Care homes, hospitals and airports move many older people who can sit upright but cannot walk far. Each trip now takes a member of staff. We are a start-up and want a one-seat self-driving wheelchair that brings its rider to a chosen place by itself, or lets the rider steer by hand.

The first chairs must reach users at pilot sites soon, and what we learn there will change the body. Riders often slide over from a bed or bench, so the seat must be open for boarding from either side. Anyone nearby must be able to stop the chair. It must hold still when power fails, and staff must be able to free it and push it. They change the battery without tools. It runs indoors and across wet forecourts.

The maker is a small metalworking shop with a few fitters. It can afford few large tools, and assembly is by hand.

| Need | Target or limit |
|---|---|
| Yearly volume | 50 |
| Rider | 120 kg |
| Mass with battery | 50 kg at most, for lifting into a van |
| Doors | 800 mm clear width |
| Length when driving | 1,100 mm at most |
| Turning round | within a 1,800 mm circle |
| Speed on the level | at least 1 m/s |
| Ramp, full load | 8° |
| Door sill from standstill | 20 mm |
| Kerb with a run-up | 40 mm |
| Range | 10 km |
| Seat height | adjustable by at least 35 mm |
| Footboard | 1,200 N down |
| Armrests, ISO 7176-8 | 914 N, 15° outward |
| Backrest | 750 N rearward |
| Top of the hand controls | 200 N forward |

**Design reasoning**

## Ramps, sills and kerbs in numbers

I expect a chair of about 57 kg, so the drives move 177 kg, or 1,740 N. I take this at the seat's centre, 205 mm ahead of the rear axle. With 620 mm between the axles, the rear wheels carry 1,160 N and the front ones 575 N. On 254 mm wheels, each of two rear drives needs:

- 8° ramp: (242 N slope + 35 N rolling) × 0.127 / 2 = 17.6 N·m
- 20 mm sill from rest: its edge meets the tyre 68 mm ahead of the axle, which raises the rear load to 1,305 N; 1,305 × 0.0684 / 2 = 45 N·m
- 40 mm kerb: likewise 63 N·m. A run-up at 1.2 m/s brings 127 J, and lifting the rear takes 46 J.

## Three choices that shape the chair

| Choice | Option | At the brief's limits | Result |
|---|---|---|---|
| Front wheels | Swivelling, 254 mm | Each sweeps about 157 mm around its pivot; outside a 420 mm footboard that makes 1,050 mm | Too wide |
| | Swivelling, 125 mm | A 40 mm kerb needs 575 × 2.6 = 1.5 kN of push, 94 N·m a drive | About twice the drives' peak |
| | Fixed, 254 mm, with rollers round the rim | 39 N·m at the same kerb, no swivel room | Chosen |
| Drives | Gearless motor in the wheel | Needs 45 N·m, and a 15 N·m brake, at wheel speed | Large motor and brake |
| | Motor with 32:1 reducer | 1.5 N·m and 0.5 N·m at the motor | Chosen |
| Side boarding | Armrests hinged on the backrest | 883 N at 0.39 m puts 450 MPa into a 25 x 2 backrest tube | Over S355's yield |
| | Arms hinged on the base, swinging back | 70 N·m about the hinge's axis | Chosen |

## Turning on the rear axle

The chair steers by the speed difference of its rear wheels, and the rollers let the nose slide sideways. The farthest point is 804 mm from the turning centre, so it turns in 1,610 mm.

Ten 62 mm and ten 34 mm rollers alternate in a single row. The small ones nest in the ends of the large ones, so all crowns lie on one 254 mm circle. Ten cast yokes hold them on each hub. I size the bearings for a 50 mm step: an estimated 4.9 kN on one, against a static rating of 6.7 kN.

Four wheels on a stiff frame could leave a drive wheel in the air. Each front wheel therefore rides on a 93 mm sprung arm with 10° of travel, which lifts the wheel by 14 mm.

## Drive cartridges

| At each wheel | Needed | Given |
|---|---|---|
| Continuous torque | 17.6 N·m | 0.75 × 32 × 0.92 = 22 N·m |
| Peak torque | 45 N·m | 50 N·m |
| Speed | 75 rpm | 90 rpm, 1.2 m/s |
| Holding on the ramp | 15 N·m | 2 × 32 = 64 N·m |
| Outer shaft bearing | 580 × 74 / 34 = 1.3 kN | 6004, about 5 kN static |

Motor, brake, encoder and reducer form one cartridge, built on the bench and pushed through the motor plate. The brake closes by spring when power goes. A red handle through the rear panel releases it for pushing.

## Arms that carry controls

Each arm is a 30 x 30 x 3 aluminium tube on a hollow 25 mm steel pin. It swings back 90°. At the cushion's rear edge its top is then 28 mm below the sitting surface, so the side is open.

A sprung pawl locks it forward, and a switch that sees the pawl blocks driving until it is home. The camera and control cables pass through the pin's 16 mm bore, where they only twist.

The armrest load puts 883 × 0.214 = 189 N·m on the tilt clamp. Three M8 screws hold 3 × 15.6 kN × 22 mm × 0.125 × 2 faces = 257 N·m.

## One post under the seat

A 38 mm post in a 43 mm column leaves the lidar a view under the seat. Three holes 20 mm apart set the height. A guide on the deck takes the backrest's moment off the height bolt. With the seat raised, the post sees 750 N × 455 mm / 2,320 mm³ = 147 MPa. The backrest's two tubes see 138 N·m / 770 mm³ = 179 MPa each. Post and tubes are S355. The tubes run on above the backrest and carry a 400 mm push bar, 918 mm up with the seat at its lowest. Without it, staff could push only on the backrest itself.

## Fifty chairs, few large tools

| Pieces | Material | Process and what it asks |
|---|---|---|
| Frame tubes and plates | S235, S355 | Sawn or laser cut, jig welded, powder coated |
| Pins, shafts, rear hubs | S355, C45, 42CrMo4, 100Cr6 | Turned; roller pins and the drive shafts' bearing seats ground |
| Front hubs, drive housings | 6061 | Turned, with the bearing seats in line |
| Yokes; rims | A356 | Investment cast; sand cast. Working faces machined |
| Roller cores; treads | 6061; TPU | Turned; moulded over the core |
| Arm cores; arm eyes | 6061; 7075 | Sawn and welded; milled, bonded and bolted |
| Panels, fenders, armrests, pod | PA12 | Printed from powder, painted; 2.5 mm walls |
| Arm covers | PA12 for the pilots; later ABS | Printed and painted; later injection moulded, 1° draft |
| Seat pan, back shell | ABS | Vacuum formed; 5° draft |
| Trays; liners | 5052; ABS | Laser cut flat |

Printed panels can change after the pilots without scrapping a tool. Moulds for the arm covers would settle their shape too early, so for the pilots these are printed too, at a higher price each. About 500 mm long, they lie aslant in the printer's room. They already have the draft for their later moulds.

Motors, reducers, brakes, bearings, tyres, battery, computer, router and sensors are bought.

## Stopping, seeing and wiring

The stop button stands on the pod and faces the rider. It cuts the contactors and the only supply of brakes and gate drivers, so the brakes close whatever the software does.

A lidar, cameras, six ultrasonic sensors and two drop sensors watch the way. The driver, power and safety boards, the computer and the router stand on two trays beside the central tower. Combs and clips take the weight of the longer leads off their plugs.

## Building and servicing

1. Weld and coat the frame; bolt in the drives, then the front arms and wheels.
2. Fit trays, lidar and leads, then footboard, cowl and seat.
3. Slide in the battery dock, fit the side arms, then panels, rear wheels and fenders.

With one side's rear fender, rear wheel, front panel and side panel off, its boards and drive are open. The battery sits behind a door with two thumb screws.

## Check against the brief

| Target | Verdict |
|---|---|
| 50 a year, few large tools, hand assembly | Not costed: the printed panels need no tools, but two treads and two foams need a mould each, the four arm covers one each after the pilots, and the castings and formed shells need tools too. All of these must be priced before release |
| 120 kg rider | To be tested: with the rider on the seat's side edge, the S355 seat plate sees an estimated 270 MPa |
| Mass 50 kg | Missed: about 57 kg. The seat must be loaded separately: with the battery out, a hex key reaches its height bolt through the dock. The rest has to be weighed with the battery back in, and would the buyer accept two lifts? |
| 800 mm door | Met, 703 mm over the fender sensors |
| Length 1,100 mm | Met, 989 mm |
| 1,800 mm circle | Met, 1,610 mm |
| 1 m/s | Met, 1.2 m/s |
| 8° ramp | Met, 17.6 of 22 N·m |
| 20 mm sill | To be tested: torque suffices, but the tyre needs a grip of 0.64; if it slips on a wet sill, its tread must change |
| 40 mm kerb | To be tested: the drives give 50 of the 63 N·m, so the run-up must bring the rest; what the impact takes from its 127 J is still to be calculated |
| 10 km | To be tested: 138 Wh for rolling and 104 Wh for electronics, from 315 Wh |
| Seat height | Met, 40 mm against 35 |
| Footboard | To be tested: 200 MPa between the cross tubes if a 150 mm strip of the 3 mm plate shares the load, and the front edge overhangs by 42 mm, which makes 1,200 N × 42 mm / 225 mm³ = 224 MPa; 6061-T6 yields near 240, so a thicker plate has to be worked out |
| Armrests | To be tested to ISO 7176-8; the clamp has 257 against 189 N·m |
| Backrest | Met by calculation: 179 MPa in the tubes; 750 N × 783 mm / 2,520 mm³ = 233 MPa at the column's foot, S355, even without the deck's help |
| Controls | Met, 53 MPa in the pod's mast against a yield near 240; 112 N·m at the arm's stop, sized for 150 |
| Boarding from both sides | To be tested: both arms swing clear, but the feet must pass over front fenders about 310 mm high |
| Stop by anyone nearby | Missed: there is one button, on the right, and from the left one reaches across the rider. A second on the left grip and a third behind the backrest must join its circuit, the third through a plug, as the seat comes off. The way of their leads through the tower and the left arm has to be laid out |
| Pushing by staff | To be tested: the handles free both brakes, and staff push on the bar above the backrest. The 8° ramp asks for 277 N there, which puts 277 N × 440 mm / 2 / 770 mm³ = 79 MPa into each tube; the drag of the freed drives comes on top, and whether one person can push that much must be settled |
| Power-off hold, battery without tools | Met: 64 against 15 N·m at each wheel; two thumb screws open the battery's door |
| Wet forecourts | To be tested: liners and seals. Only plain washers shield the front rollers' needle bearings, so they need a better guard against water |
| Driving itself, or by hand | Not shown yet: computer, sensors and a joystick are in the model, but the driving software isn't; it must be developed and tested before release |

Weak spots remain. The seat's top is 594 mm up at its lowest, high for a transfer from a low bed. It must come down to the height of the pilot sites' beds, which moves the lidar out from under it and lowers the tower and the arms' hinges. The push bar sinks with the seat, so its two tubes must grow by as much. The boards and the height bolt are in the way of the hinges' cross tube and must move too. Swung back, the right arm stands out about 165 mm behind the chair. The post, the arms and the rider's calves mask part of the lidar's view. Once the lidar has moved, the gaps have to be mapped with a rider seated, and any that the cameras and ultrasonic sensors leave open needs a further sensor. No drop sensor looks rearward, so the chair reverses only at a crawl. It could still back off a step, so two more must watch the floor behind and stop it. Places where they see past the anti-tip wheels, and a way for their leads, have to be worked out. The model doesn't yet have any of the changes asked for here, and all of them hold up its release.

design.py (build123d, millimetres) builds the pieces and their assembly, and ends with product, the parts list, where each made piece names the folder of its shop programs. Its other words: bodies: what moves as one, the first standing still; joins: how the copies of a body hold; joints: a tree, each at 0 in the pose drawn; stops: copies that meet at the end of a range; couples: gears, screws, belts and cables; followers: pushed along until they touch; rolls: how it runs on the floor; springs: their two ends; cables: drawn only; order: each copy with the way it comes from, and how far; show: about six seconds of the product at work; along: threaded on before the wire is fixed; carries: the load of its use; yearly: how many are made in a year; spec: the ratings, loads, sizes and flows of such a product; drives: what moves each axis; tools: tool points with their payload. Part 1 of 5:

FILE: design.py
"""Self-driving wheelchair: two driven rear wheels, two omnidirectional front wheels, two side arms that swing back.
+x is the rider's left, -y is forward; the origin lies on the floor under the middle of the rear axle."""
import functools
import math
from bisect import bisect
from contextlib import contextmanager
from itertools import accumulate

from build123d import *


LEFT, RIGHT = 1, -1
SIDES = {RIGHT: "right", LEFT: "left"}
WHEEL_R, WHEELBASE = 127, 620
WALL, SEAM, DRAFT, LEAD_IN = 2.5, 1, 1, 0.5  # covers: wall, gap, draft; chamfer of turned pieces
CLEAR = {3: 3.4, 4: 4.5, 5: 5.5, 6: 6.6, 8: 9, 10: 11}  # ISO 273 clearance holes
PILOT = {2.9: 2.3, 4.2: 3.3}  # holes for self-tapping screws
INSERT_HOLE, RIVET_NUT = {4: 4.92, 5: 5.92}, (6, 7, 10.5, 4.5)  # for heat-set inserts; M4 rivet nut: hole, head, length, thread
SLOT_PLAY, PIN_PRESS = 0.3, 0.03  # beside a stop pin in its laser-cut slot; its own hole is reamed this much under

# ---- Frame: welded steel tube and plate
TUBE, RAIL_WALL, CROSS_WALL, PLATE, MOTOR_PLATE_T, VENT = 25, 2, 1.5, 4, 6, 6
RAIL_OUT, RAIL_Z, RAIL_FRONT, RAIL_REAR = 215, 90, -658, -62
RAIL_X, RAIL_IN, RAIL_TOP, RAIL_BOTTOM = RAIL_OUT - TUBE / 2, RAIL_OUT - TUBE, RAIL_Z + TUBE / 2, RAIL_Z - TUBE / 2
CROSS_Y, SEAT_BEAM_Y, SEAT_BEAM_W, REAR_TUBE_Y = (-645, -470, -290), -135, 50, 85
POST, POST_X, POST_TOP, POST_Y = 20, 95, 414, (CROSS_Y[2], SEAT_BEAM_Y)
POST_OUT = POST_X + POST / 2
COLUMN_D, COLUMN_WALL, SEAT_BOLT_Z = 43, 2, 285  # column and seat post are precision tube, EN 10305-1
POST_GUIDE = [(48, 14)], [(40, 5), (38.4, 9)]  # on the deck, 205 above the post's foot: it takes the backrest's 465 N m off the bolt
SADDLE, POST_KEY, POST_KEY_Z, KEY_SLOT = (28, 24, 5), (8, 16, 26), 274, 8.2  # under the bolt's head: width, height, crest; key: diameter, from and to behind the post's axis
DECK_T = 2
DECK_TOP = POST_TOP + DECK_T
DECK_HALF = [(POST_OUT, -300), (POST_OUT, -100), (45, -70), (45, 20)]
DECK_WINDOWS = [(0, -190, 130, 44), (0, -50, 50, 76), (-62, -246, 38, 44), (62, -246, 38, 44)]  # x, y, width, length
MOTOR_PLATE = [(-160, 78), (-160, 103), (-90, 125), (-46, 212), (46, 212), (78, 140), (108, 103), (232, 92), (230, 66), (90, 72), (-62, 72)]
LEVER_NOTCH, MOTOR_PLATE_WINDOWS = (62, 14), [(-66, 134, 20), (-120, 96, 14), (125, 86, 14), (155, 83, 14), (185, 81, 12)]
TIP_AXLE, TIP_WHEEL_D, TIP_WHEEL_W = (217, 80), 50, 18  # 55 mm off the floor: it clears a 50 mm step, which the chair takes with a run-up (25 mm from rest)
ARM_BRACKET_Z, ARM_BRACKET_WINDOW = 322, (-250, 368, 50)
ARM_TUBE_D, ARM_TUBE_WALL, ARM_TUBE_END = 40, 2.5, 233
COLLAR_D, COLLAR_WALL, COLLAR_END = 48.3, 4, 138
ARM_CABLE_X, ARM_CABLE_HOLE, GROMMET = 50, 20, (16, 24, 7)  # grommet: bore, collar, length

# ---- Footboard
FLOOR_T, MAT_T, FLOOR_X, FLOOR_FRONT, FLOOR_REAR, FLOOR_NOTCH, FLOOR_R = 3, 2, 210, -700, -255, (110, -304), 28
FLOOR_TOP, FLOOR_SINK = RAIL_TOP + FLOOR_T, 9
MAT_TOP = FLOOR_TOP + MAT_T
FLOOR_SCREW_Y, UNDERTRAY_SCREW_Y, SILL_SCREW_Y = (-610, -420, -270), (-590, -390, -170), (-254, -283, -440)
UNDERTRAY_T, UNDERTRAY_Y, UNDERTRAY_REAR_X = 2, (-655, 96), 160
BUMPER_FRONT, BUMPER_REAR, BUMPER_R, BUMPER_BOTTOM, BUMPER_EDGE = -722, -661, 48, 72, 4
BUMPER_SCREWS, BUMPER_SEAT = [(x, -686) for x in (-165, -55, 55, 165)], 10.5
SILL_FRONT, SILL_FRONT_X = -486, 232
SILL_LANES, SILL_LANE_Z, SILL_NOTCH, SILL_RIBS = (225.5, 222.5, 219.5), 100, (228, 6.5), (-315, -378)  # ribs and front wall carry the front sensors' leads in notches that are open toward the rail

# ---- Rear drives, from the brake out to the wheel; turned pieces are rows of (diameter, length), outside and bore
RATIO, CASE_D = 32, 90
SHIELD_X, MOTOR_X, REDUCER_X, OUTPUT_X = 114, 122, 164, 208
END_SHIELD = [(CASE_D, 8), (69.95, 3)], [(22, 1.6), (26.02, 9.4)]
MOTOR_HOUSING = [(CASE_D, 42), (59.95, 2)], [(70.05, 24), (67, 10), (26.02, 8), (22, 2)]
OUTPUT_HOUSING = [(CASE_D, 13), (120, 8), (56, 39)], [(42.02, 50), (37, 2), (40, 8)]
ROTOR_SHAFT_X, ROTOR_SHAFT = 70, ([(8, 14), (10, 41), (14, 9), (39.97, 14), (44, 2), (14, 6), (10, 22)], [])
OUTPUT_SHAFT_X, OUTPUT_SHAFT = 190, ([(19.5, 20), (20, 14), (25, 22), (20, 23), (16.95, 46), (12, 22)], [])
OUTPUT_HEXAGON, CARRIER_HEXAGON = 16.95, 17  # across flats; 70 MPa when the brake closes
ROTOR_KEYS, OUTPUT_KEYS = [(107, 3, 10), (172, 3, 10)], [(293, 5, 40)]  # middle, width, length: DIN 6885
MOTOR_BEARING_X, OUTPUT_BEARING_X, SEAL_X, STACK_X = (117, 156), (212, 246), 260, 146
ROTOR_WAVE, OUTPUT_WAVE = (21.4, 25.6, 0.3, 1.4), (35, 41.6, 0.5, 2)  # wave washers behind the floating bearings: bore, outside, sheet, fitted height
SEAL_SLEEVE_X, SEAL_SLEEVE = 258, (20, 25, 12.5)  # the wheel nut clamps hub, sleeve and outer bearing against the shaft's collar
MOTOR_PLATE_OUT = RAIL_OUT + MOTOR_PLATE_T
FLANGE_X = MOTOR_PLATE_OUT + OUTPUT_HOUSING[0][1][1]
MOUNT_PCD, REDUCER_PCD, MOTOR_PCD, SHIELD_PCD, BRAKE_PCD, ENCODER_PCD = 104, 74, 46, 80, 60, 22
LEAD_X, LEAD_HOLE, LEAD_SOCKET = 132, 12, (35.2, 44.6)  # the sockets lie within the housing's outline, between these radii
STATOR_D, STACK, WINDING, STATOR_BORE, AIR_GAP, ROTOR_BORE, SLOTS, POLES = 70, 10, 5, 51, 0.6, 40, 18, 20
BRAKE_D, BRAKE_L, ENCODER_D, ENCODER_L, LEVER_R, LEVER_SWING = 76, 32, 30, 14, 60, 35
HANDLE, HANDLE_GRIP, HANDLE_SCREWS = (35, 178, 14, 4), (34, 20), (42, 54)  # lengthens the brake lever through the rear panel: from, to, width, thickness
HANDLE_X = SHIELD_X - BRAKE_L - 4 - HANDLE[3] / 2

# ---- Rear wheels
TYRE_X, TYRE_W, TYRE_SEAT_R, RIM_LIP_R, RIM_LIP, RIM_BORE_R = 266, 52, 84, 92, 4, 75
TYRE_GROOVES, TYRE_GROOVE, TYRE_STRETCH, TYRE_SQUEEZE = (-7, 7), (2.5, 2), 2, 1
SPOKES, SPOKE_BACK, SPOKE_FRONT, SPOKE_W, SPOKE_ROOT_R, SPOKE_CORNER, RIM_DRAFT = 5, 36, 46, 9, 33, 7, 2
REAR_HUB_X, REAR_HUB = SEAL_SLEEVE_X + SEAL_SLEEVE[2], ([(30, 25.5), (64, 6), (29.95, 16)], [(17, 47.5)])
HUB_PCD, RING_PCD, RING_BORE, HUB_KEYWAY = 48, 160, 144, 10.8

# ---- Front wheels: ten large and ten small rollers whose outlines lie on one circle
FRONT_X, ROLLERS = 290, 10
PITCH = 360 / ROLLERS
LARGE_AXIS, LARGE_L, LARGE_RIBS, SMALL_AXIS, SMALL_L, SMALL_RIBS = 96, 37, 4, 110, 32, 3
LARGE_CORE_D, SMALL_CORE_D, RIB_GROOVE, TREAD_EDGE = 54, 22, (2.6, 1.5), 1.2
RECESS_D, RECESS_FLOOR, RECESS_FLOOR_D, RECESS_CONE = 49, 8.4, 24, 14  # the small rollers nest in it
CORE_WINDOWS, CORE_WINDOW_PCD, CORE_WINDOW = 6, 34, 14  # lighten the large core
BEARINGS = {"6000": (10, 26, 8), "6003": (17, 35, 10), "6004": (20, 42, 12)}
NEEDLE_BEARING, NEEDLE_PLAY, NEEDLE_SINK = (8, 12, 8), 0.03, 0.2  # HN0808, 6.7 kN static; a 50 mm step puts 2.5 kN on a roller and up to 4.9 kN on one bearing
ROLLER_PIN, ROLLER_BORE, ROLLER_WASHER = NEEDLE_BEARING[0], NEEDLE_BEARING[1] - PIN_PRESS, (8.1, 15, 0.5)  # the washers take the thrust and shield the needles
LARGE_PIN, LARGE_PIN_HOLE = ([(5.97, 4.7), (ROLLER_PIN, 17.9), (5.97, 4.7)], []), (6, 8)  # its ends slide in the yokes and its shoulders space them; hole: diameter, depth
YOKE_W, CHEEK_IN, CHEEK_OUT, CHEEK_TOP, YOKE_FLOOR, STEM, FOOT_W, FOOT_TOP, FOOT_R, FOOT_SCREW_R = 14, 16.6, 20, 117, 92, 4.8, 20, 60, 48, 54
YOKE_SHOULDER, YOKE_FLARE = [(9, 101), (9, 89), (16, 78)], (19.4, 73.5)  # along the large roller's axis and out from the wheel's
STEM_TOP, FLARE_R, STEM_TOP_R, STEM_FOOT_R = 70, 5, 16, 3  # the stem is bent to and fro at each turn, so it blends widely into fork and foot
YOKE_WINDOW, FORK_R, SMALL_PIN_L = [(-9, 88), (0, 79), (9, 88)], 3, 2 * CHEEK_OUT
FRONT_HUB_X, FRONT_HUB = 263, ([(46, 12), (122, 8), (95.9, 13), (46, 4)], [(34.99, 10), (30, 17), (34.99, 10)])
HUB_SPACER, COVER_PCD, HUB_WINDOW, HUB_WINDOWS = (22, 2.4, 17), 70, 18, 9
COVER_R, COVER_FACE, COVER_RIM = 84, 33, 30
COVER_PEG, COVER_BARB, COVER_SLIT = (17.6, 2.8, 21), 0.6, 2  # peg: diameter, wall, collar

# ---- Front swing arms, in their own plane with the pivot at the origin and the axle on -x
SWING_Y, SWING_X, SWING_W, SWING_TRAVEL = -535, 222, 24, 10
SWING_L = math.hypot(WHEELBASE + SWING_Y, WHEEL_R - RAIL_Z)
SWING_SLOPE = math.degrees(math.atan2(WHEEL_R - RAIL_Z, WHEELBASE + SWING_Y))
SWING_R, SWING_SPRING_AT, SWING_NOSE = 18, 70, (126, 6)  # nose: reach, corner
BUFFER_AT, BUFFER, BUFFER_LUG = 110, (20, 20, 10), (25, 12, 28)  # diameter, height, stud; width, thickness, reach. A 50 mm step presses the upper buffer 5 mm, with 1.6 kN
SWING_PIN_D, SWING_COLLAR, SWING_WASHER = 20, 30, (6.4, 30, 1.5)  # 2.5 kN at the wheel bend the pin with 185 MPa and press the bushes' edges with 65
SWING_PIN_X, SWING_PIN = 186, ([(SWING_PIN_D - 0.05, 29), (SWING_COLLAR, 5.5), (SWING_PIN_D - 0.05, 27.1)], [])
FRONT_AXLE = [(26, 2), (19.03, 23), (17, 53), (12, 20)], []  # its nut, at 25 N m, clamps bearings, spacers and arm against its head
SWING_BORES = [(0, 23), (SWING_L, 19)]  # for the bushes and the axle
SPRING_D, SPRING_WIRE, SPRING_COILS, SPRING_FREE, SPRING_FITTED = 24, 4, 8, 70, 64
SPRING_GUIDE, SPRING_SEAT = (15, 10, 6), (40, 36)  # diameter, height, stud; width and reach of the bracket's flange
SPRING_CAP, CAP_POCKET, JACK_TRAVEL = ([(24, 4), (15.5, 10)], []), (8.2, 6), 6  # the spring goes in slack; an M8 screw then jacks its cap down
SWING_BRACKET = [(-505, 160), (-505, 78), (-520, 70), (-550, 70), (-565, 78), (-646, 78), (-674, 90), (-650, 160), (-612, 208)]
BRACKET_WINDOWS = [(-626, 126, 36), (-540, 136, 30)]  # y, z, diameter
BEND_R = 5

# ---- Side arms, in their own plane: x from the root to the head, y forward, z to the left
ROOT_Y, ROOT_Z, ARM_L, ARM_SLOPE, ARM_X, ARM_SWING = -186, 353, 482, 52.5, 268, 90
ARM_ROWS = [(-46, -46, 46, -44, 37, 3.5, 0), (10, -45, 48, -44, 37, 3.5, 0), (60, -31, 50, -38, 35, 3.2, 0), (120, -13, 50, -30, 32, 3, 0),
            (200, -4, 49, -26, 30, 3, 0), (300, -3, 48, -24, 29, 3, 0), (400, -3, 47, -22, 29, 3, 0), (455, -3, 46, -21, 30, 3, 0)]
ROOT_R, ROOT_BOSS, ROOT_OPENING = 46, (26, 41, 44, 41), 74  # boss: from, to, radius at its foot and at its face
ARM_FRONT_SCREWS, ARM_SIDE_SCREWS, ARM_SCREW_Z, ARM_SEAM, ARM_SCREW_SINK = (125, 285), (150, 370), 7, 0.3, 8.4
ARM_GATES, GATE_RELIEF = {True: 200, False: 220}, (8, 0.5)  # the outer and the inner cover's gate; the pocket for its vestige in the facing rim: length, depth
CORE, CORE_WALL, CORE_Y, CORE_FROM, CORE_TO = 30, 3, 22, 22, 444
CHEEK_T, CHEEK_R, CHEEK_TAIL = 6, 37.5, 80
CHEEK_X = ARM_X - CORE / 2 - CHEEK_T
ROOT_SLEEVE = [(35.9, 44)], [(28, 44)]  # the bushes' seat is bored in the welded arm
PIVOT_X, PIVOT_STUB = 223, ([(34.7, 10), (70, 11.5), (24.95, 60.5)], [(16, 82)])
PIVOT_FACE, PIVOT_THREAD, TAB_WASHER_X = 244.5, (25, 11, 1.5), 296.3  # thread: diameter, length, pitch
ROOT_NUT, NUT_SLOT, TAB_WASHER = (38, 32, 7), (5, 2), (32, 42, 1.25, 13)  # KM5: outside, face, height, and its slots; MB5: ring, over the tabs, sheet, tabs
TAB_KEY, TAB_KEYWAY = (5, 10.5), (6, 10, 13)  # the washer's inner tab and the pin's keyway: width, floor from the axis, length
ROOT_SHIM, ROOT_SPRINGS = (25.1, 35, 1), (25.4, 50, 1.25, 3.8)  # disc springs: bore, outside, sheet, fitted pair; the nut draws them to 1450 N, which brakes the unlatched arm with 6.5 N m
STOP_R, STOP_PIN, STOP_ANGLE = 27, 10, 15
NOTCH_ANGLE, NOTCH_R, PAWL_NOSE, PAWL_PLAY, PAWL_LIFT = -31, 30, 9, 0.3, 9  # the latch: a pawl enters a step in the stub's flange with 0.7 to spare and closes in on it
ARM_SWITCH, SWITCH_HOLE, SWITCH_AT, SWITCH_GAP = (4, 15), 4.1, (241, 5), 0.5  # in the step's floor: it sees the pawl only over the last 1 mm of its drop
PAWL_X, PAWL_T, PAWL_AT, PAWL_BORE, PAWL_BOSS_R = 238.7, 8, (47, CORE_Y), 12, 11
PAWL_TAIL, PAWL_KNOB, KNOB_WAY = (60, 93, 1, 18.5), (85, 10), 11  # tail: from, to, lower and upper edge
PAWL_PIN, PAWL_PIN_HOLE = ([(16, 2.5), (11.95, 8.5), (10.03, 42)], []), 10
PAWL_SPRING_D, PAWL_SPRING_WIRE, PAWL_SPRING_COILS, PAWL_SPRING_FREE, PAWL_SPRING_FITTED = 5, 0.7, 11, 21.5, 17
PAWL_SPRING_X, PAWL_POCKET, SPRING_BLOCK = 68, (5.5, 8), (10, 9)  # pocket: diameter, depth in the pawl; block: square, length
EYE_T, EYE_R, EYE_TANG, EYE_BOLTS, EYE_BOLT_HOLE = 10, 30, 68, (386, 434), 6.2
EYE_PLUG, EYE_CHANNEL, EYE_FILLET = CORE - 2 * CORE_WALL - 0.2, 12, 7  # the tang is a square plug, bonded into the core: it takes 230 N m of bending and 80 of twist by its shape
EYE_Z = -CORE / 2 + CORE_WALL
CAP_D, CAP_T, CAP_HOLE, CAP_BARB, CAP_FINGER = 74, 3, 60, 0.35, (26, 1.2)

# ---- Heads: the armrest with its hub, and the pod or grip in front of it
HEAD_X, HEAD_R, HEAD_W, HEAD_TILT = 278, 39, 65, 12
REST_SLOPE, REST_TOP = 7, 82
REST_ROWS = [(-60, -32, 32, -4, 82, (6, 3), 70), (-10, -32, 32, -2, 82, (6, 3), 70), (35, -32, 32, 9, 82, (6, 3), 71), (117, -31, 31, 35, 82, (6, 2.6), 72),
             (215, -30, 30, 55, 82, (6, 2.6), 74), (290, -28, 28, 64, 82, (6, 2.6), 75), (338, -27, 27, 68, 82, (5, 2.6), 76)]
REST_NOSE, REST_SCREWS, PAD, PAD_T = 24, [(120, 60), (215, 69)], (105, 305, 40), 3
HEAD_CORE_T, HEAD_PIVOT = 10, 10
CLAMP_R, CLAMP_ANGLES, CLAMP_WASHER = 22, (90, 210, 330), (8.4, 16, 1.6)  # three M8 screws at 25 N m clamp the tilt with 260 N m
HEAD_CORE_X = ARM_X + EYE_Z + EYE_T
HEAD_BEAM = [(20, 12), (37, 15.5), (117, 41), (165, 51.5), (215, 60), (300, 69.5), (300, 79.3), (66, 79.3), (56, 54), (14, 54)]
HEAD_LUG = [(-3, 62), (-3, 85), (-42, 85), (-42, 26), (-20, 15)]  # in the pod's plane
POD_MAST = [(-36, 90), (-36, 230), (-52.5, 230), (-52.5, 78), (-42, 72)]  # the right core runs on up inside the pod
JOYSTICK_AT, JOYSTICK_FLANGE, JOYSTICK_BODY, JOYSTICK_SCREWS, JOYSTICK_TILT = 35, (96, 46, 5), (36, 26), [(-30, 17), (30, -17)], 18
POD_LEAN, POD_FACE, POD_BACK, POD_EDGE, POD_W = 22.5, -68, 2, 10, 72
POD_CHIN = [(-26, -88), (-8, -66), (POD_BACK, -20)]
POD_TOP, GRIP_TOP, POD_CHIN_TOP, POD_WAIST, POD_CROWN = 240, 92, -38, 102, -20
SLOT_U, SLOT, CAMERA_U, CAMERA_HOLE, MICROPHONE_AT, MICROPHONE = 21, (96, 15), 105, 15, (24, 221), (10, 3)
POD_SCREWS, POD_SEAT, POD_WEB = {LEFT: [(-34, 35), (-12, 77)], RIGHT: [(-34, 35), (-12, 77), (-44, 222)]}, 6, 3
DEPTH_CAMERA, DEPTH_EARS, COLOUR_CAMERA, COLOUR_EARS, COLOUR_EARS_UP = (90, 25, 22), 38, (22, 26, 12), 32, 12
LID_DEPTH, LID_SCREWS, DISPLAY_U, DISPLAY, DISPLAY_WINDOW, SPEAKER_U, SPEAKER_D = 10, [(x, u) for x in (-27, 27) for u in (126, 224)], 186, (42, 62, 4), (36, 52), 140, 28
LID_FROM, STOP_BUTTON_U = 92, 110  # the stop button faces the rider, just ahead of the joystick
POD_BOARD, POD_BOARD_HOLES, POD_BOARD_U, POD_BOARD_W = (54, 76), (44, 66), 175, -58

# ---- Base shell: rows of z, half width, rear corner y, rear half width, rear y, front corner y, front half width, corner radius
BASE_BOTTOM, BASE_FRONT, BASE_TOP, COWL_EDGE = 75, -338, 436, 28
BASE_ROWS = [(190, 245, 98, 150, 122, -262, 118, 16), (235, 245, 62, 138, 112, -262, 118, 18), (268, 244, -5, 128, 96, -262, 118, 20), (290, 236, -60, 120, 84, -264, 117, 22),
             (305, 210, -70, 114, 76, -272, 114, 25), (319, 165, -35, 106, 68, -286, 109, 29), (331, 137, 10, 98, 63, -298, 104, 32), (348, 130, 24, 95, 62, -301, 102, 32)]
BASE_X, BASE_REAR, TOWER_X, TOWER_REAR = BASE_ROWS[0][1], BASE_ROWS[0][4], BASE_ROWS[-1][1], BASE_ROWS[-1][4]
COWL_SEAM, COWL_GAP = [(-360, 351), (-333, 351), (-308, 373), (-288, 379), (-215, 364), (ROOT_Y, ROOT_Z), (140, ROOT_Z)], 2.5
SIDE_SEAM_Y, REAR_SEAM_Y, REAR_SEAM_X, PANEL_SCREWS = -238, -20, 140, [(-247, z) for z in (197, 226)]
SIDE_VENTS, SIDE_VENT, SIDE_VENT_Z = (-246, -257), (56, 3), 266
COWL_VENTS, COWL_VENT, COWL_VENT_Z = (-75, -65, -55, -45), (36, 3), 385  # warm air leaves here
ARCH_R, ARCH_Z, ARCH_FRONT, ARCH_CORNER, TAIL_NOTCH = 147, 188, -155, 14, (130, 130)
DOOR_W, DOOR_Z, DOOR_R, DOOR_SCREW_Z = 164, (120, 334), 6, (136, 318)
FRONT_PANEL_SCREW_Z, REAR_PANEL_SCREW_X = 125, 100
COWL_SCREWS, REAR_TOP_SCREWS = [(x, y) for x in (-70, 70) for y in (-280, -115)], [(x, 8) for x in (-30, 30)]
TAIL_LIGHT, TAIL_LIGHT_Z, REAR_SONAR, SOCKET_AT, POWER_AT = (150, 12), 392, (122, 165), (-40, 364), (40, 364)
SPEAKER_HOLE, PANEL_HOLE, REAR_VENT, REAR_VENT_Z = 3, 16.2, (80, 4), (125, 137, 149, 161)
HANDLE_SLOT, HANDLE_SLOT_Z = (110, 7), 168  # the release handles stand out here: down is braked, up is free
COWL_SEAL, COWL_SEAL_Y, SEAL_GRIP, SEAL_T = (96, 200), -204, 1, 2  # grips lidar and seat post
SEAM_STRIP = [(-278, 345), (-22, 345), (-22, 361), (-150, 361), (-160, 386), (-278, 386)]  # laps the cowl's seam from inside
LINER_Y, LINER_Z, LINER_T, LINER_R, LINER_SCREWS = (-185, -40), (100, 215), 2, 62, [(-95, 108), (-49, 185)]  # keeps the tyre's spray off the boards

# ---- Fenders: sections are (x, radius, corner radius)
REAR_FENDER, REAR_FENDER_FLANK = (245.2, 346, 154, 52, 93), (290, 125)
SIDE_PANEL_SCREWS, FENDER_SCREW, FENDER_STUDS, FENDER_STUD = [(-30, 200), (30, 200)], (0, 194), [(-55, 206), (55, 206)], (8, 14)  # stud: stem, head
FENDER_CENTRE, FENDER_X, FENDER_OUT, FENDER_REAR, FENDER_CORNER = (-608, 133), 211, 350, -462, 25
FENDER_FLANK = [(-558, -3.5), (-588, 7), (-800, 18)]  # (y, set back): the flank steps in ahead of the sonars, and tapers
FENDER_SECTION = [(FENDER_X, 114, 6), (249, 151, 8), (257, 173, 8), (305, 181, 200), (FENDER_OUT, 177, 9)]
FENDER_LIP = [(-680, 330), (-690, 280), (-703, 236), (-718, 210), (-717, 178), (-717, 71)]
FENDER_SKIRT = [(-470, 132), (-490, 171), (-530, 202), (-570, 227), (-615, 246), (-650, 252), (-674, 274), (-700, 290)]
FENDER_SONARS, SONAR_D, SONAR_HOLE, FRONT_FENDER_SCREWS = [(-508, 221), (-543, 242)], 22, 19.4, [(-640, 150), (-520, 150)]
DROP_SENSOR_AT, DROP_DIP, DROP_TOE, DROP_SENSOR_L, DROP_LUG = (232, -680, 198), 25, 8, 24, (26, 6)  # sees the floor 480 ahead of its wheel; the stop from 1.2 m/s takes 400
SENSOR_LEAD, FENDER_LANE_R, LANE_CLIPS = 2.5, 114, (0, 24, 48, 72, 96)  # the leads climb the fender's inner wall, in clips at these angles
ROOF_LANE = [(234, 129), (253, 148), (262, 168), (300, 174), (342, 171)]  # (x, radius): a sonar's lead then follows the skin, 28 mm or more off the bumped wheel

# ---- Seat and backrest
SEAT_Y, SEAT_PLATE, SEAT_PLATE_Z, SEAT_PLATE_T, SEAT_BOLTS = -205, (160, 140), 460, 6, (128, 100)
SEAT_POST_D, SEAT_POST_WALL, SEAT_POST_Z, SEAT_HOLES, SEAT_HOLE_STEP = 38, 2.5, 225, 3, 20
COLUMN_Y = SEAT_BEAM_Y + (COLUMN_D - SEAT_POST_D) / 2 - COLUMN_WALL
NUT_BAR_D, NUT_BAR_L, SEAT_BOLT_HOLE = 16, 75, 8.2  # the bolt draws the post against the column's front wall
PAN, PAN_WALL, BOARD_T = (432, 412, 162, 52, 14), 2.5, 9  # width, length, corner, depth, edge
BATTEN = 25, 320, 40  # width, length, height
TUNNEL, TUNNEL_FRONT, TUNNEL_LIP = (92, 300, 12, 29.5, 8), -218, 5  # in the pan's floor, over the uprights
SEAT_BOARD, CUSHION = (410, 390, 150), (452, 432, 172, 76, 28)
PAN_DRAFT, FOAM_DRAFT, CLOTH = 5, 3, 1
FOAM_CORE, FOAM_PITCH, CUSHION_CORES, PAD_CORES = (46, 40), 56, (180, 180, 45), (180, 125, 22)  # hollows in the foam's back: mouth, floor; their field's half axes, depth
BACK_AT, BACK_LEAN = (92, 745), 8
BACK_BOARD, BACK_PAD, BACK_HOLLOW = (396, 284, 100), (420, 310, 112, 58, 22), (900, 16)
BACK_SHELL, BACK_SHELL_V, BACK_SPACER = (360, 370, 100, 22, 10), -52, 20
FORMED_PLAY = 0.1  # a formed floor comes out this much thicker
BACK_SHELL_TOP = BACK_SPACER + PAN_WALL + FORMED_PLAY
BACK_BOLTS, BELT_BOLT = (-75, 45), (148, -55)
UPRIGHT_D, UPRIGHT_WALL, UPRIGHT_FRONT, UPRIGHT_R, UPRIGHT_TOP = 25, 2, -205, 50, 174  # on top of the seat plate, above the lidar's plane
PUSH_BAR = 400, 180  # length, height on the backrest's plane: hands close round it above the pad
UPRIGHT_X, SEAT_POST_TOP = (SEAT_POST_D + UPRIGHT_D) / 2, SEAT_PLATE_Z + SEAT_PLATE_T + UPRIGHT_D
POST_CAP = 2 * UPRIGHT_X, 90, 3  # ties both uprights to the post
CRUSH_SLEEVE, CRUSH_HOLE, LARGE_WASHER = (10, 1.5), 10.2, (6.4, 22, 1.6)
BUCKLE, BUCKLE_STALK, BUCKLE_SWING, REEL = (56, 80, 26), 92, (17, 17), (54, 64, 44)

# ---- Battery and electronics
BATTERY, BATTERY_FRONT, BATTERY_Z, DOCK_PLAY = (150, 104, 156), -329, 227, 0.5
BATTERY_KEY, DOCK_MOUTH = ((40, 46), 5), -8.5  # a rib in the dock's roof lets the pack in one way up only: from, to, depth
DOCK_SCREW_Z, DOCK_SOCKET, DOCK_BLADES, BLADE, SEAT_BOLT_WAY = (170, 284), (40, 20, 14), range(-14, 15, 7), (1.2, 12, 9), 24
TRAY_T, TRAY_Y, TRAY_Z, TRAY_WINDOW = 2, (-300, -50), (108, 304), 56
TRAY_LOW_SCREWS, TRAY_TOP_SCREW = (118, 206), 294  # their heights on the front and the rear post, where a driver passes between the boards
PCB, PCB_HOLES, PCB_T, STANDOFF = (100, 70), (90, 60), 1.6, 8
DRIVER_PCB, DRIVER_HOLES = (100, 88), (90, 78)
BAYS = {"low": (-125, 156), "front": (-236, 247), "rear": (-125, 247), "window": (-230, 158)}
BAY_HOLES = {"low": DRIVER_HOLES, "front": PCB_HOLES, "rear": PCB_HOLES}
RESISTOR, RESISTOR_HOLES, RESISTOR_FOOT, RESISTOR_AT = (65, 47.5, 24), (35, 37), 3.5, (-91, 195)  # on the tray's inner side, which is its heat sink
TRAY_GROMMET = 50, 62, 2  # bore, collar, its thickness
RACK_T, RACK_FOOT, RACK_SCREW, CLIP_WALL, CLIP_L, CLIP_THROAT = 3, (286, 304), (-57, 122), 2, 6, 0.75  # a lead snaps through a throat of this much of its diameter
TOP_COMB, TOP_COMB_X = (-298, -95, 321), 115  # over the tray's upper edge: from, to, top
REAR_COMB, REAR_COMB_Y = (171, 146, 294), -64  # along its rear edge: reach, from, to
BATTERY_LEAD, BATTERY_CLIP, MOTOR_LEAD, MOTOR_CLIP, CLIP_ARM = 8, (152, -184, 250), 7, (162, -100, 144), 8  # the heavy leads are gripped next to their plugs
SENSORS = ["left rear", "right rear", *(f"{side} {name}" for side in ("left", "right") for name in ("sonar 1", "sonar 2", "drop"))]
SOCKETS = {  # the middle of each keyed plug on its board
    "Motor driver board": {"supply": (-36, 0), "motor": (0, -12), "brake": (-33, -29), "encoder": (33, -29), "hall": (44, -10), "link": (22, 30), "resistor": (-31, 39)},
    "Power board": {"battery": (0, -27), "right drive": (-33, -20), "left drive": (33, -20), "charger": (-33, 29), "switch": (-20, 29), "computer": (-6, 29), "router": (8, 29), "safety": (27, 29)},
    "Safety controller board": {"power": (-29, 29), "armrest": (-8, 29), "right arm": (7, 29), "left arm": (17, 29), "computer": (28, 29), "tail": (-44, 12),
                                "right drive": (-44, -12), "left drive": (-44, 1), **{name: (10 * k - 35, -29) for k, name in enumerate(SENSORS)}},
    "Armrest board": {"link": (8.5, -32), "joystick": (12, -25.5), "stop": (-21, -14), "speaker": (22, -13), "display": (9, 32)},
}
MOTOR_PLUG_PEGS = 21.8, -3.31  # Molex Mega-Fit
MODULE_SOCKETS = [(x, -30.5) for x in (-25, -15, -5, 5, 15, 25)] + [(-40, 0)]
LIDAR_Y, LIDAR_D, LIDAR_H, LIDAR_PCD = -256, 76, 41, 56

ORIGIN = Location()
SUB = Mode.SUBTRACT


# ======== Places and features ========
def aim(at, z, x=None):
    return Location(Plane(origin=at, z_dir=z, x_dir=x))


def across(side, x, y=0, z=WHEEL_R):
    """On an axis across the chair, x from the middle: local z points outward, local x to the rear."""
    return aim((side * x, y, z), (side, 0, 0), (0, 1, 0))


def beside(x, y=0, z=0, turn=0):
    """In the side view: local x to the rear, local y up, local z to the left, turned about z."""
    return aim((x, y, z), (1, 0, 0), (0, 1, 0)) * Rot(0, 0, turn)


def up(z):
    return Pos(0, 0, z)


FLIP = Rot(180, 0, 0)


def turned_by(point, angle):
    a = math.radians(angle)
    return point[0] * math.cos(a) - point[1] * math.sin(a), point[0] * math.sin(a) + point[1] * math.cos(a)


def circle_of(pcd, count, start=0):
    return [Pos(*turned_by((pcd / 2, 0), start + k * 360 / count)) for k in range(count)]


def corners(width, length):
    return [Pos(x * width / 2, y * length / 2) for x in (-1, 1) for y in (-1, 1)]


def listed(items):
    return items if isinstance(items, list) else [items]


def peg(places, d, z0, z1, mode=Mode.ADD):
    with Locations(*[p * up((z0 + z1) / 2) for p in listed(places)]):
        Cylinder(d / 2, abs(z1 - z0), mode=mode)


def hole(places, d, z0, z1):
    peg(places, d, z0, z1, SUB)


def block(x, y, z, mode=Mode.ADD, places=ORIGIN):
    with Locations(*[p * Pos(sum(x) / 2, sum(y) / 2, sum(z) / 2) for p in listed(places)]):
        Box(*(abs(b - a) for a, b in (x, y, z)), mode=mode)


def span(width):
    return -width / 2, width / 2


def prism(sketch, z0, z1, mode=Mode.ADD, place=ORIGIN):
    """Extrudes a flat sketch from z0 to z1 of a place."""
    extrude(place * up(z0) * sketch, amount=z1 - z0, dir=Plane(place).z_dir, mode=mode)


def outline(points, radius=0):
    """A polygon; a third number at a corner is its own radius."""
    with BuildSketch() as sketch:
        flat = [tuple(p[:2]) for p in points]
        area = sum(a[0] * b[1] - a[1] * b[0] for a, b in zip(flat, flat[1:] + flat[:1]))
        Polygon(*(flat if area > 0 else flat[::-1]), align=None)
        for p in points:
            if r := (p[2] if len(p) > 2 else radius):
                fillet(sketch.vertices().sort_by_distance((*p[:2], 0))[0], r)
    return sketch.sketch


def rounded_rectangle(width, length, radius):
    with BuildSketch() as sketch:
        RectangleRounded(width, length, radius)
    return sketch.sketch


def slot(length, width):
    with BuildSketch() as sketch:
        SlotOverall(length, width)
    return sketch.sketch


def hexagon(flats):
    with BuildSketch() as sketch:
        RegularPolygon(flats / 2, 6, major_radius=False)
    return sketch.sketch


def stop_slot(radius, start, size, pin):
    """Its ends meet the pin at start and at start + size; its flanks stand clear."""
    short = math.copysign(math.degrees(SLOT_PLAY / radius), size)
    with BuildSketch() as sketch:
        SlotArc(Edge.make_three_point_arc(*(turned_by((radius, 0), start + short + (size - 2 * short) * k / 2) for k in range(3))), pin + 2 * SLOT_PLAY)
    return sketch.sketch


def spin(points, radius=0, mode=Mode.ADD):
    """Revolves a half section of (r, z) about z."""
    revolve(Plane.XZ * outline(points, radius), Axis.Z, mode=mode)


def contour(steps, inside=False):
    """The (r, z) line of a row of (diameter, length), with a lead-in on every outer corner."""
    way, z, points = -1 if inside else 1, 0, []
    for k, (d, length) in enumerate(steps):
        r = d / 2
        before, after = (way * (d - steps[n][0]) > 2 * LEAD_IN if 0 <= n < len(steps) else True for n in (k - 1, k + 1))
        points += [(r - way * LEAD_IN, z), (r, z + LEAD_IN)] if before else [(r, z)]
        z += length
        points += [(r, z - LEAD_IN), (r - way * LEAD_IN, z)] if after else [(r, z)]
    return points


def length_of(table):
    return sum(length for _, length in table[0])


def stepped(table):
    outside, bore = table
    spin(contour(outside) + (contour(bore, True)[::-1] if bore else [(0, length_of(table)), (0, 0)]))


def keyways(keys, start, table):
    """DIN 6885 keyways, 0.6 of the key deep, on +y of a shaft that begins at start."""
    for middle, width, length in keys:
        prism(slot(length, width), 0, width, SUB, key_place(middle - start, width, table))


def key_place(z, width, table):
    d = next(d for (d, _), end in zip(table[0], accumulate(length for _, length in table[0])) if end > z)
    return aim((0, d / 2 - 0.6 * width, z), (0, 1, 0), (0, 0, 1))


def box_tube(width, height, wall, z0, z1, place=ORIGIN):
    prism(rounded_rectangle(width, height, 1.5 * wall) - rounded_rectangle(width - 2 * wall, height - 2 * wall, 0.5 * wall), z0, z1, place=place)


def pipe(d, wall, z0, z1):
    peg(ORIGIN, d, z0, z1)
    hole(ORIGIN, d - 2 * wall, z0, z1)


def rivet_holes(places, wall):
    """Countersunk, so that the rivet nuts lie flush."""
    with Locations(*places):
        CounterSinkHole(RIVET_NUT[0] / 2, RIVET_NUT[1] / 2, wall, 90)


def screw_boss(places, height, floor=3):
    """A boss from a frame face out to a cover's skin, with a sunk M4 screw."""
    peg(places, 14, 0, height - WALL / 2)
    hole(places, 9, floor, height + 8)
    hole(places, CLEAR[4], 0, floor)


def handed(part, side, about=Plane.YZ):
    """Pieces are drawn for the left side; the right one is their mirror image."""
    with BuildPart() as piece:
        add(part)
        if side == RIGHT:
            mirror(about=about, mode=Mode.REPLACE)
    return piece.part


REST_NEST, BUMPER_NEST, COVER_NEST = Rot(0, 0, 15), Rot(0, 0, 35), Rot(0, 0, 40) * Rot(0, 25, 0)  # long covers lie aslant in the printer's room


def nested(part, nest):
    with BuildPart() as piece:
        add(nest * part)
    return piece.part


def drafted(places, d, z0, z1, mode=Mode.ADD):
    """A moulded boss or hole, d across at z0, that widens toward z1."""
    with Locations(*[p * up(z0) for p in listed(places)]):
        Cone(d / 2, d / 2 + (z1 - z0) * math.tan(math.radians(DRAFT)), z1 - z0, align=(Align.CENTER, Align.CENTER, Align.MIN), mode=mode)


# ======== Lofted bodies ========
def section(x, y0, y1, z0, z1, above, below, mid, lean=0.0):
    """The outline across X: y0 to y1 wide at height mid, z0 to z1 high; the powers say how full it is, 2 an ellipse, 6 nearly square.
    lean is the slope of the draft toward +z, on the flanks and on the end at -x."""
    y, half, edges = (y0 + y1) / 2, (y1 - y0) / 2, []
    for high, power in ((z1 - mid, above), (z0 - mid, below)):
        turns = [k * math.pi / 400 for k in range(401)]
        rise = [abs(math.sin(t)) ** (2 / power) if 0 < k < 400 else 0 for k, t in enumerate(turns)]
        fine = [Vector(x + lean * high * r, y + (half - 1.5 * lean * high * r) * math.copysign(abs(math.cos(t)) ** (2 / power), math.cos(t)), mid + high * r) for t, r in zip(turns, rise)]
        run = [0, *accumulate((b - a).length for a, b in zip(fine, fine[1:]))]
        spots = [(bisect(run, s := run[-1] * k / 12) - 1, s) for k in range(1, 12)]
        points = [fine[0], *(fine[i] + (fine[i + 1] - fine[i]) * ((s - run[i]) / (run[i + 1] - run[i])) for i, s in spots), fine[-1]]
        ways = [(Vector(lean, -1.5 * lean * way, 1) * way * high).normalized() * (run[-1] / 12) for way in (1, -1)]
        edges.append(Edge.make_spline(points, ways, parameters=list(range(13)), scale=False))
    return Wire(edges)


def even(rows, count):
    """Rows at even steps, on curves that pass through the given ones and never overshoot them."""
    steps = [math.hypot(b[0] - a[0], max(abs(v - u) for u, v in zip(a[1:5], b[1:5]))) for a, b in zip(rows, rows[1:])]
    rates = [[(v - u) / h for u, v in zip(a, b)] for a, b, h in zip(rows, rows[1:], steps)]
    slopes = [rates[0], *([2 * p * q / (p + q) if p * q > 0 else 0 for p, q in zip(a, b)] for a, b in zip(rates, rates[1:])), rates[-1]]
    out = []
    for i in range(count):
        s, k = i * sum(steps) / (count - 1), 0
        while k < len(steps) - 1 and s > steps[k]:
            s, k = s - steps[k], k + 1
        t, h = s / steps[k], steps[k]
        out.append([(1 + 2 * t) * (1 - t) ** 2 * a + t * (1 - t) ** 2 * h * p + t * t * (3 - 2 * t) * b + t * t * (t - 1) * h * q for a, b, p, q in zip(rows[k], rows[k + 1], slopes[k], slopes[k + 1])])
    return out


def barrel(row, depth):
    """Rows that close an end as a barrel about z."""
    x, y0, y1, z0, z1, above, below, mid = row
    y = (y0 + y1) / 2
    return [(x + depth * (1 - math.sqrt(1 - f * f)), y + (y0 - y) * f, y + (y1 - y) * f, mid + (z0 - mid) * g, mid + (z1 - mid) * g, above, below, mid)
            for f in (0.2, 0.3, 0.4, 0.5, 0.6, 0.7, 0.8, 0.87, 0.93, 0.97, 0.99, 1) for g in [1 - (1 - f) ** 4 * 1.3]]


def body(rows, wall=0.0, start=0, end=0, lean=0.0):
    """A smooth solid along X through rows (x, y0, y1, z0, z1, fullness, mid); with wall, the room inside it. start and end close it as a barrel."""
    rows = [(*r[:5], *(r[5] if isinstance(r[5], tuple) else (r[5], r[5])), r[6]) for r in rows]
    near = [(rows[max(k - 1, 0)], rows[min(k + 1, len(rows) - 1)]) for k in range(len(rows))]
    rows = [(r[0], *(r[i] + wall * math.hypot(1, (b[i] - a[i]) / (b[0] - a[0])) * (1 if i % 2 else -1) for i in range(1, 5)), *r[5:]) for r, (a, b) in zip(rows, near)]
    for way, depth in ((1, start), (-1, end)):
        first, *rest = rows[::way]
        first = (first[0] + way * (wall if depth else -bool(wall)), *first[1:])
        rows = ((barrel(first, way * (depth - wall)) if depth else [first]) + rest)[::way]
    return Solid.make_loft([section(*r, lean) for r in even(rows, 34)])


# ======== Frame ========
def rail_holes(side):
    """Places of a rail's M4 rivet nuts, z out of the tube: floor, undertray, sill."""
    return ([Pos(side * RAIL_X, y, RAIL_TOP) for y in FLOOR_SCREW_Y], [Pos(side * RAIL_X, y, RAIL_BOTTOM) * FLIP for y in UNDERTRAY_SCREW_Y],
            [across(side, RAIL_OUT, y, RAIL_Z) for y in SILL_SCREW_Y])


def make_rail(side):
    with BuildPart() as rail:
        box_tube(TUBE, TUBE, RAIL_WALL, RAIL_FRONT, RAIL_REAR, aim((0, 0, 0), (0, 1, 0), (1, 0, 0)))
        rivet_holes([Pos(-side * RAIL_X, 0, -RAIL_Z) * p for row in rail_holes(side) for p in row], RAIL_WALL)
        hole(beside(0, SWING_Y), SWING_PIN_D, *span(TUBE))
    return rail.part


def make_cross_tube():
    with BuildPart() as tube:
        box_tube(TUBE, TUBE, CROSS_WALL, -RAIL_IN, RAIL_IN, beside(0))
        hole(ORIGIN, VENT, -TUBE / 2, 0)
    return tube.part


def make_seat_beam():
    with BuildPart() as tube:
        box_tube(SEAT_BEAM_W, TUBE, RAIL_WALL, -RAIL_IN, RAIL_IN, beside(0))
        hole(ORIGIN, VENT, *span(TUBE))  # vents and drains the column
    return tube.part


def rear_tube_holes():
    """About the tube's middle: for the rear panel, for the undertray."""
    return [aim((s * REAR_PANEL_SCREW_X, TUBE / 2, 0), (0, 1, 0)) for s in SIDES], [Pos(s * UNDERTRAY_REAR_X, 0, -TUBE / 2) * FLIP for s in SIDES]


def make_rear_tube():
    with BuildPart() as tube:
        box_tube(TUBE, TUBE, RAIL_WALL, -RAIL_OUT, RAIL_OUT, beside(0))
        rivet_holes([p for row in rear_tube_holes() for p in row], RAIL_WALL)
    return tube.part


def tray_screw_heights(front):
    return TRAY_LOW_SCREWS[0 if front else 1], TRAY_TOP_SCREW


def make_post(front):
    """Tower post; the tray's holes go through both sides, so that one piece serves left and right."""
    with BuildPart() as post:
        box_tube(POST, POST, CROSS_WALL, RAIL_TOP, POST_TOP)
        hole([beside(0, 0, z) for z in tray_screw_heights(front)], PILOT[4.2], *span(POST))
        if front:
            hole([aim((0, -POST / 2, z), (0, -1, 0)) for z in (*DOCK_SCREW_Z, FRONT_PANEL_SCREW_Z)], PILOT[4.2], -CROSS_WALL, 0)
    return post.part


def seat_heights():
    """The seat bolt's three places on the post's axis, z forward."""
    return [aim((0, 0, SEAT_BOLT_Z - k * SEAT_HOLE_STEP), (0, -1, 0)) for k in range(SEAT_HOLES)]


def key_seat():
    """On the post's axis, z rearward."""
    return aim((0, 0, POST_KEY_Z), (0, 1, 0), (0, 0, 1))


def make_seat_column():
    with BuildPart() as column:
        pipe(COLUMN_D, COLUMN_WALL, RAIL_TOP, DECK_TOP)
        hole(seat_heights()[0], SEAT_BOLT_HOLE, 0, COLUMN_D)
        hole(key_seat(), POST_KEY[0], 0, COLUMN_D)
    return column.part


def make_post_guide():
    with BuildPart() as guide:
        stepped(POST_GUIDE)
    return guide.part


def make_post_key():
    """Runs in the post's slot: it keeps the holes in line, and carries the seat, clear of the lidar, while the bolt is out."""
    with BuildPart() as key:
        peg(ORIGIN, *POST_KEY)
    return key.part


def saddle_outline():
    width, _, crest = SADDLE
    with BuildSketch() as shape:
        add(outline([(x, y, 2 * (y < 0)) for x, y in ((-width / 2, 0), (-width / 2, -COLUMN_D / 2 - crest), (width / 2, -COLUMN_D / 2 - crest), (width / 2, 0))]))
        Circle(COLUMN_D / 2, mode=SUB)
    return shape.sketch

def make_bolt_saddle():
    with BuildPart() as saddle:
        prism(saddle_outline(), *span(SADDLE[1]))
        hole(aim((0, 0, 0), (0, -1, 0)), SEAT_BOLT_HOLE, 0, COLUMN_D)
    return saddle.part


def make_deck():
    with BuildPart() as deck:
        prism(outline(DECK_HALF + [(-x, y) for x, y in DECK_HALF[::-1]], 4), 0, DECK_T)
        for x, y, width, length in DECK_WINDOWS:
            prism(rounded_rectangle(width, length, 12), 0, DECK_T, SUB, Pos(x, y))
        hole(Pos(0, COLUMN_Y), COLUMN_D + 0.3, 0, DECK_T)
        rivet_holes([Pos(*at, DECK_T) for at in COWL_SCREWS + REAR_TOP_SCREWS], DECK_T)
        hole([Pos(0, LIDAR_Y) * p for p in circle_of(LIDAR_PCD, 3, 90)], CLEAR[3], 0, DECK_T)
        hole(Pos(0, LIDAR_Y), 20, 0, DECK_T)  # the lidar's plug
    return deck.part


def make_motor_plate():
    axle = Pos(0, WHEEL_R)
    with BuildPart() as plate:
        prism(outline(MOTOR_PLATE, 8), 0, MOTOR_PLATE_T)
        hole(axle, CASE_D + 0.5, 0, MOTOR_PLATE_T)
        prism(slot(2 * LEVER_NOTCH[1] + 10, LEVER_NOTCH[1]), 0, MOTOR_PLATE_T, SUB, axle * Pos(LEVER_NOTCH[0] - LEVER_NOTCH[1] - 3, 0))  # lets the brake lever through
        hole([axle * p for p in circle_of(MOUNT_PCD, 4, 45)], 6, 0, MOTOR_PLATE_T)
        hole([Pos(*at) for at in (*SIDE_PANEL_SCREWS, FENDER_SCREW, *LINER_SCREWS)], 4, 0, MOTOR_PLATE_T)
        hole(Pos(*TIP_AXLE), CLEAR[8], 0, MOTOR_PLATE_T)
        for y, z, d in MOTOR_PLATE_WINDOWS:
            hole(Pos(y, z), d, 0, MOTOR_PLATE_T)
    return plate.part


def make_arm_bracket():
    y0, y1 = POST_Y[0] - 4, POST_Y[1] + 4
    with BuildPart() as plate:
        prism(outline([(y0, ARM_BRACKET_Z), (y1, ARM_BRACKET_Z), (y1, POST_TOP - 8), (y0, POST_TOP - 8)], 6), 0, PLATE)
        hole(Pos(ROOT_Y, ROOT_Z), ARM_TUBE_D + 0.3, 0, PLATE)
        hole(Pos(*ARM_BRACKET_WINDOW[:2]), ARM_BRACKET_WINDOW[2], 0, PLATE)
    return plate.part


def arm_tube_holes():
    """On the tube's underside, z out of it."""
    return [aim((0, -ARM_TUBE_D / 2, s * ARM_CABLE_X), (0, -1, 0), (0, 0, 1)) for s in SIDES]


def make_arm_tube():
    with BuildPart() as tube:
        pipe(ARM_TUBE_D, ARM_TUBE_WALL, -ARM_TUBE_END, ARM_TUBE_END)
        hole(arm_tube_holes(), ARM_CABLE_HOLE, -ARM_TUBE_D / 2, 0)
    return tube.part


def make_arm_collar():
    with BuildPart() as collar:
        pipe(COLLAR_D, COLLAR_WALL, 0, COLLAR_END - POST_OUT - PLATE)
    return collar.part


def on_stop_circle(angle):
    return Pos(*turned_by((STOP_R, 0), angle))


def switch_seat(side):
    """On the floor of the stub's notch, z toward the pawl."""
    return aim((NOTCH_R, side * SWITCH_AT[1], SWITCH_AT[0] - PIVOT_X), (1, 0, 0))


def make_pivot_stub(side):
    """The arm's hollow pin with its flange; x points at the pawl's notch and the tab washer's keyway, and the holes take the stop pin and the arm switch."""
    face, end, (width, floor, length) = PIVOT_FACE - PIVOT_X, length_of(PIVOT_STUB), TAB_KEYWAY
    flange = face - PIVOT_STUB[0][1][1], face
    with BuildPart() as stub:
        stepped(PIVOT_STUB)
        block((NOTCH_R, 2 * NOTCH_R), (0, side * NOTCH_R), flange, SUB)
        hole(on_stop_circle(side * (STOP_ANGLE - NOTCH_ANGLE)), STOP_PIN - PIN_PRESS, *flange)
        hole(switch_seat(side), SWITCH_HOLE, -NOTCH_R, 0)
        prism(slot(2 * length, width), 0, width, SUB, aim((floor, 0, end), (1, 0, 0), (0, 0, 1)))
    return stub.part


# ======== Front suspension ========
def in_swing(point):
    """A point of the side view, in the swing arm's plane."""
    return turned_by((point[0] - SWING_Y, point[1] - RAIL_Z), SWING_SLOPE)


SEAT_FACE = SWING_R + SPRING_FITTED + SPRING_CAP[0][0][1] + JACK_TRAVEL  # underside of the bracket's flange


def swing_bracket_face(top):
    """The bracket's upright, with the neck of its flange running up to top."""
    x0, x1 = (-SWING_SPRING_AT + x for x in span(SPRING_SEAT[0]))
    neck = SEAT_FACE - BEND_R - 6
    with BuildSketch() as face:
        add(outline([(*in_swing(p), 6) for p in SWING_BRACKET] + [(x0, neck, 3), (x0, top), (x1, top), (x1, neck, 3)]))
        Circle(SWING_COLLAR / 2 + 0.2, mode=SUB)
        for y, z, d in BRACKET_WINDOWS:
            with Locations(in_swing((y, z))):
                Circle(d / 2, mode=SUB)
    return face.sketch


def make_swing_bracket(side):
    top = SEAT_FACE + PLATE
    flange = [(0, SEAT_FACE - BEND_R - 1), (0, top, BEND_R + PLATE), (SPRING_SEAT[1], top), (SPRING_SEAT[1], SEAT_FACE), (PLATE, SEAT_FACE, BEND_R), (PLATE, SEAT_FACE - BEND_R - 1)]
    with BuildPart() as bracket:
        prism(swing_bracket_face(SEAT_FACE - BEND_R - 1), 0, PLATE)
        prism(outline(flange), *span(SPRING_SEAT[0]), place=aim((-SWING_SPRING_AT, 0, 0), (-1, 0, 0), (0, 0, 1)))
        hole([Pos(*in_swing(p)) for p in FRONT_FENDER_SCREWS], 4, 0, PLATE)
        hole(aim((-SWING_SPRING_AT, SEAT_FACE, SWING_X + SWING_W / 2 - RAIL_OUT), (0, 1, 0)), 8, 0, PLATE)
    return handed(bracket.part, side, Plane.XY)


def swing_arm_outline():
    reach, corner = SWING_NOSE
    with BuildSketch() as shape:
        Circle(SWING_R)
        add(outline([(0, -SWING_R), (0, SWING_R), (-reach, SWING_R, corner), (-reach, -SWING_R, corner)]))
    return shape.sketch


def make_swing_arm():
    with BuildPart() as arm:
        prism(swing_arm_outline(), *span(SWING_W))
        for x, d in SWING_BORES:
            hole(Pos(-x, 0), d, *span(SWING_W))
        hole(aim((-SWING_SPRING_AT, SWING_R, 0), (0, 1, 0)), 4, -10, 0)
    return arm.part


BUFFER_OUT = SWING_X + SWING_W / 2 - RAIL_OUT - PLATE  # from the bracket's face


def make_buffer_lug():
    """Welded to the bracket at x = 0; its buffer stands on z = 0."""
    width, thick, reach = BUFFER_LUG
    with BuildPart() as lug:
        block((0, reach), span(width), (-thick, 0))
        hole(Pos(BUFFER_OUT, 0), 6, -thick, 0)
    return lug.part


def make_swing_pin():
    with BuildPart() as pin:
        stepped(SWING_PIN)
        hole(up(length_of(SWING_PIN)), 6, -14, 0)
    return pin.part


def make_front_axle():
    with BuildPart() as axle:
        stepped(FRONT_AXLE)
    return axle.part


def make_front_spring():
    with BuildPart() as spring:
        pipe(SPRING_D, SPRING_WIRE, 0, SPRING_FITTED)
    return spring.part


def make_spring_cap():
    with BuildPart() as cap:
        stepped(SPRING_CAP)
        hole(ORIGIN, CAP_POCKET[0], 0, CAP_POCKET[1])
    return cap.part


# ======== Front wheels ========
def tread(axis, length, core_d, ribs):
    """A barrel whose crown lies on the wheel's circle, grooved into ribs."""
    r, half = core_d / 2, length / 2
    crown = lambda z: math.sqrt(WHEEL_R ** 2 - z * z) - axis
    with BuildPart() as roller:
        with BuildSketch(Plane.XZ) as shape:
            with BuildLine():
                Polyline((crown(half), half), (r, half), (r, -half), (crown(half), -half))
                ThreePointArc((crown(half), -half), (crown(0), 0), (crown(half), half))
            make_face()
            fillet([v for v in shape.vertices() if v.X > r + 0.1], TREAD_EDGE)
            for z in (length * (k / ribs - 0.5) for k in range(1, ribs)):
                add(outline([(crown(z) - RIB_GROOVE[1], z, 0.5), (crown(z) + RIB_GROOVE[1], z - RIB_GROOVE[0]), (crown(z) + RIB_GROOVE[1], z + RIB_GROOVE[0])]), mode=SUB)
        revolve(axis=Axis.Z)
    return roller.part


def make_large_tread():
    return tread(LARGE_AXIS, LARGE_L, LARGE_CORE_D, LARGE_RIBS)


def make_small_tread():
    return tread(SMALL_AXIS, SMALL_L, SMALL_CORE_D, SMALL_RIBS)


def core_end(large):
    return RECESS_FLOOR if large else SMALL_L / 2


def core_bore(large):
    """Half of a roller core's bore, (r, z) from the middle out; a needle bearing is pressed into each end."""
    r, mouth = ROLLER_BORE / 2, core_end(large)
    line = [(r, mouth - LEAD_IN), (r + LEAD_IN, mouth)]
    return line + ([(RECESS_FLOOR_D / 2, mouth), (RECESS_D / 2, RECESS_CONE), (RECESS_D / 2, LARGE_L / 2)] if large else [])


def make_roller_core(large):
    half = core_bore(large) + [(LARGE_CORE_D / 2, LARGE_L / 2) if large else (SMALL_CORE_D / 2, SMALL_L / 2)]
    with BuildPart() as core:
        spin(half + [(r, -z) for r, z in half[::-1]])
        if large:
            hole(circle_of(CORE_WINDOW_PCD, CORE_WINDOWS), CORE_WINDOW, *span(LARGE_L))
    return core.part


def make_large_roller_pin():
    with BuildPart() as pin:
        stepped(LARGE_PIN)
    return pin.part


def large_pin_places():
    """Where the two large rollers' pins enter a yoke, z along the pin into the yoke."""
    return [Rot(0, 0, s * PITCH / 2) * aim((s * YOKE_SHOULDER[0][0], LARGE_AXIS, 0), (s, 0, 0)) for s in (1, -1)]


def make_yoke(holes=True):
    """Holds a small roller between its cheeks and one end of a large roller's pin on each shoulder, and stands on the hub's spigot; y is radial."""
    shoulder = [(*turned_by(p, PITCH / 2), 0.8) for p in YOKE_SHOULDER] + [(*turned_by(YOKE_FLARE, PITCH / 2), FLARE_R)]
    half = [(-CHEEK_IN, YOKE_FLOOR, FORK_R), (-CHEEK_IN, CHEEK_TOP, 0.8), (-CHEEK_OUT, CHEEK_TOP, 1.5), (-CHEEK_OUT, shoulder[0][1] + 3), *shoulder,
            (-STEM / 2, STEM_TOP, STEM_TOP_R), (-STEM / 2, FOOT_TOP, STEM_FOOT_R), (-FOOT_W / 2, FOOT_TOP - 4, 2), (-FOOT_W / 2, FOOT_R - 3)]
    with BuildPart() as yoke:
        prism(outline(half + [(-p[0], *p[1:]) for p in half[::-1]]), *span(YOKE_W))
        prism(outline(YOKE_WINDOW, 1.5), *span(YOKE_W), SUB)
        hole(ORIGIN, 2 * FOOT_R, *span(YOKE_W))
        if holes:
            hole(Pos(0, FOOT_SCREW_R), CLEAR[5], *span(YOKE_W))
            hole(aim((0, SMALL_AXIS, 0), (1, 0, 0)), ROLLER_PIN - PIN_PRESS, -CHEEK_OUT, CHEEK_OUT)
            hole(large_pin_places(), LARGE_PIN_HOLE[0], 0, LARGE_PIN_HOLE[1])
    return yoke.part


HUB_FLANGE = FRONT_X - YOKE_W / 2 - FRONT_HUB_X  # the face that the yokes lie on
HUB_FACE = HUB_FLANGE + FRONT_HUB[0][2][1]
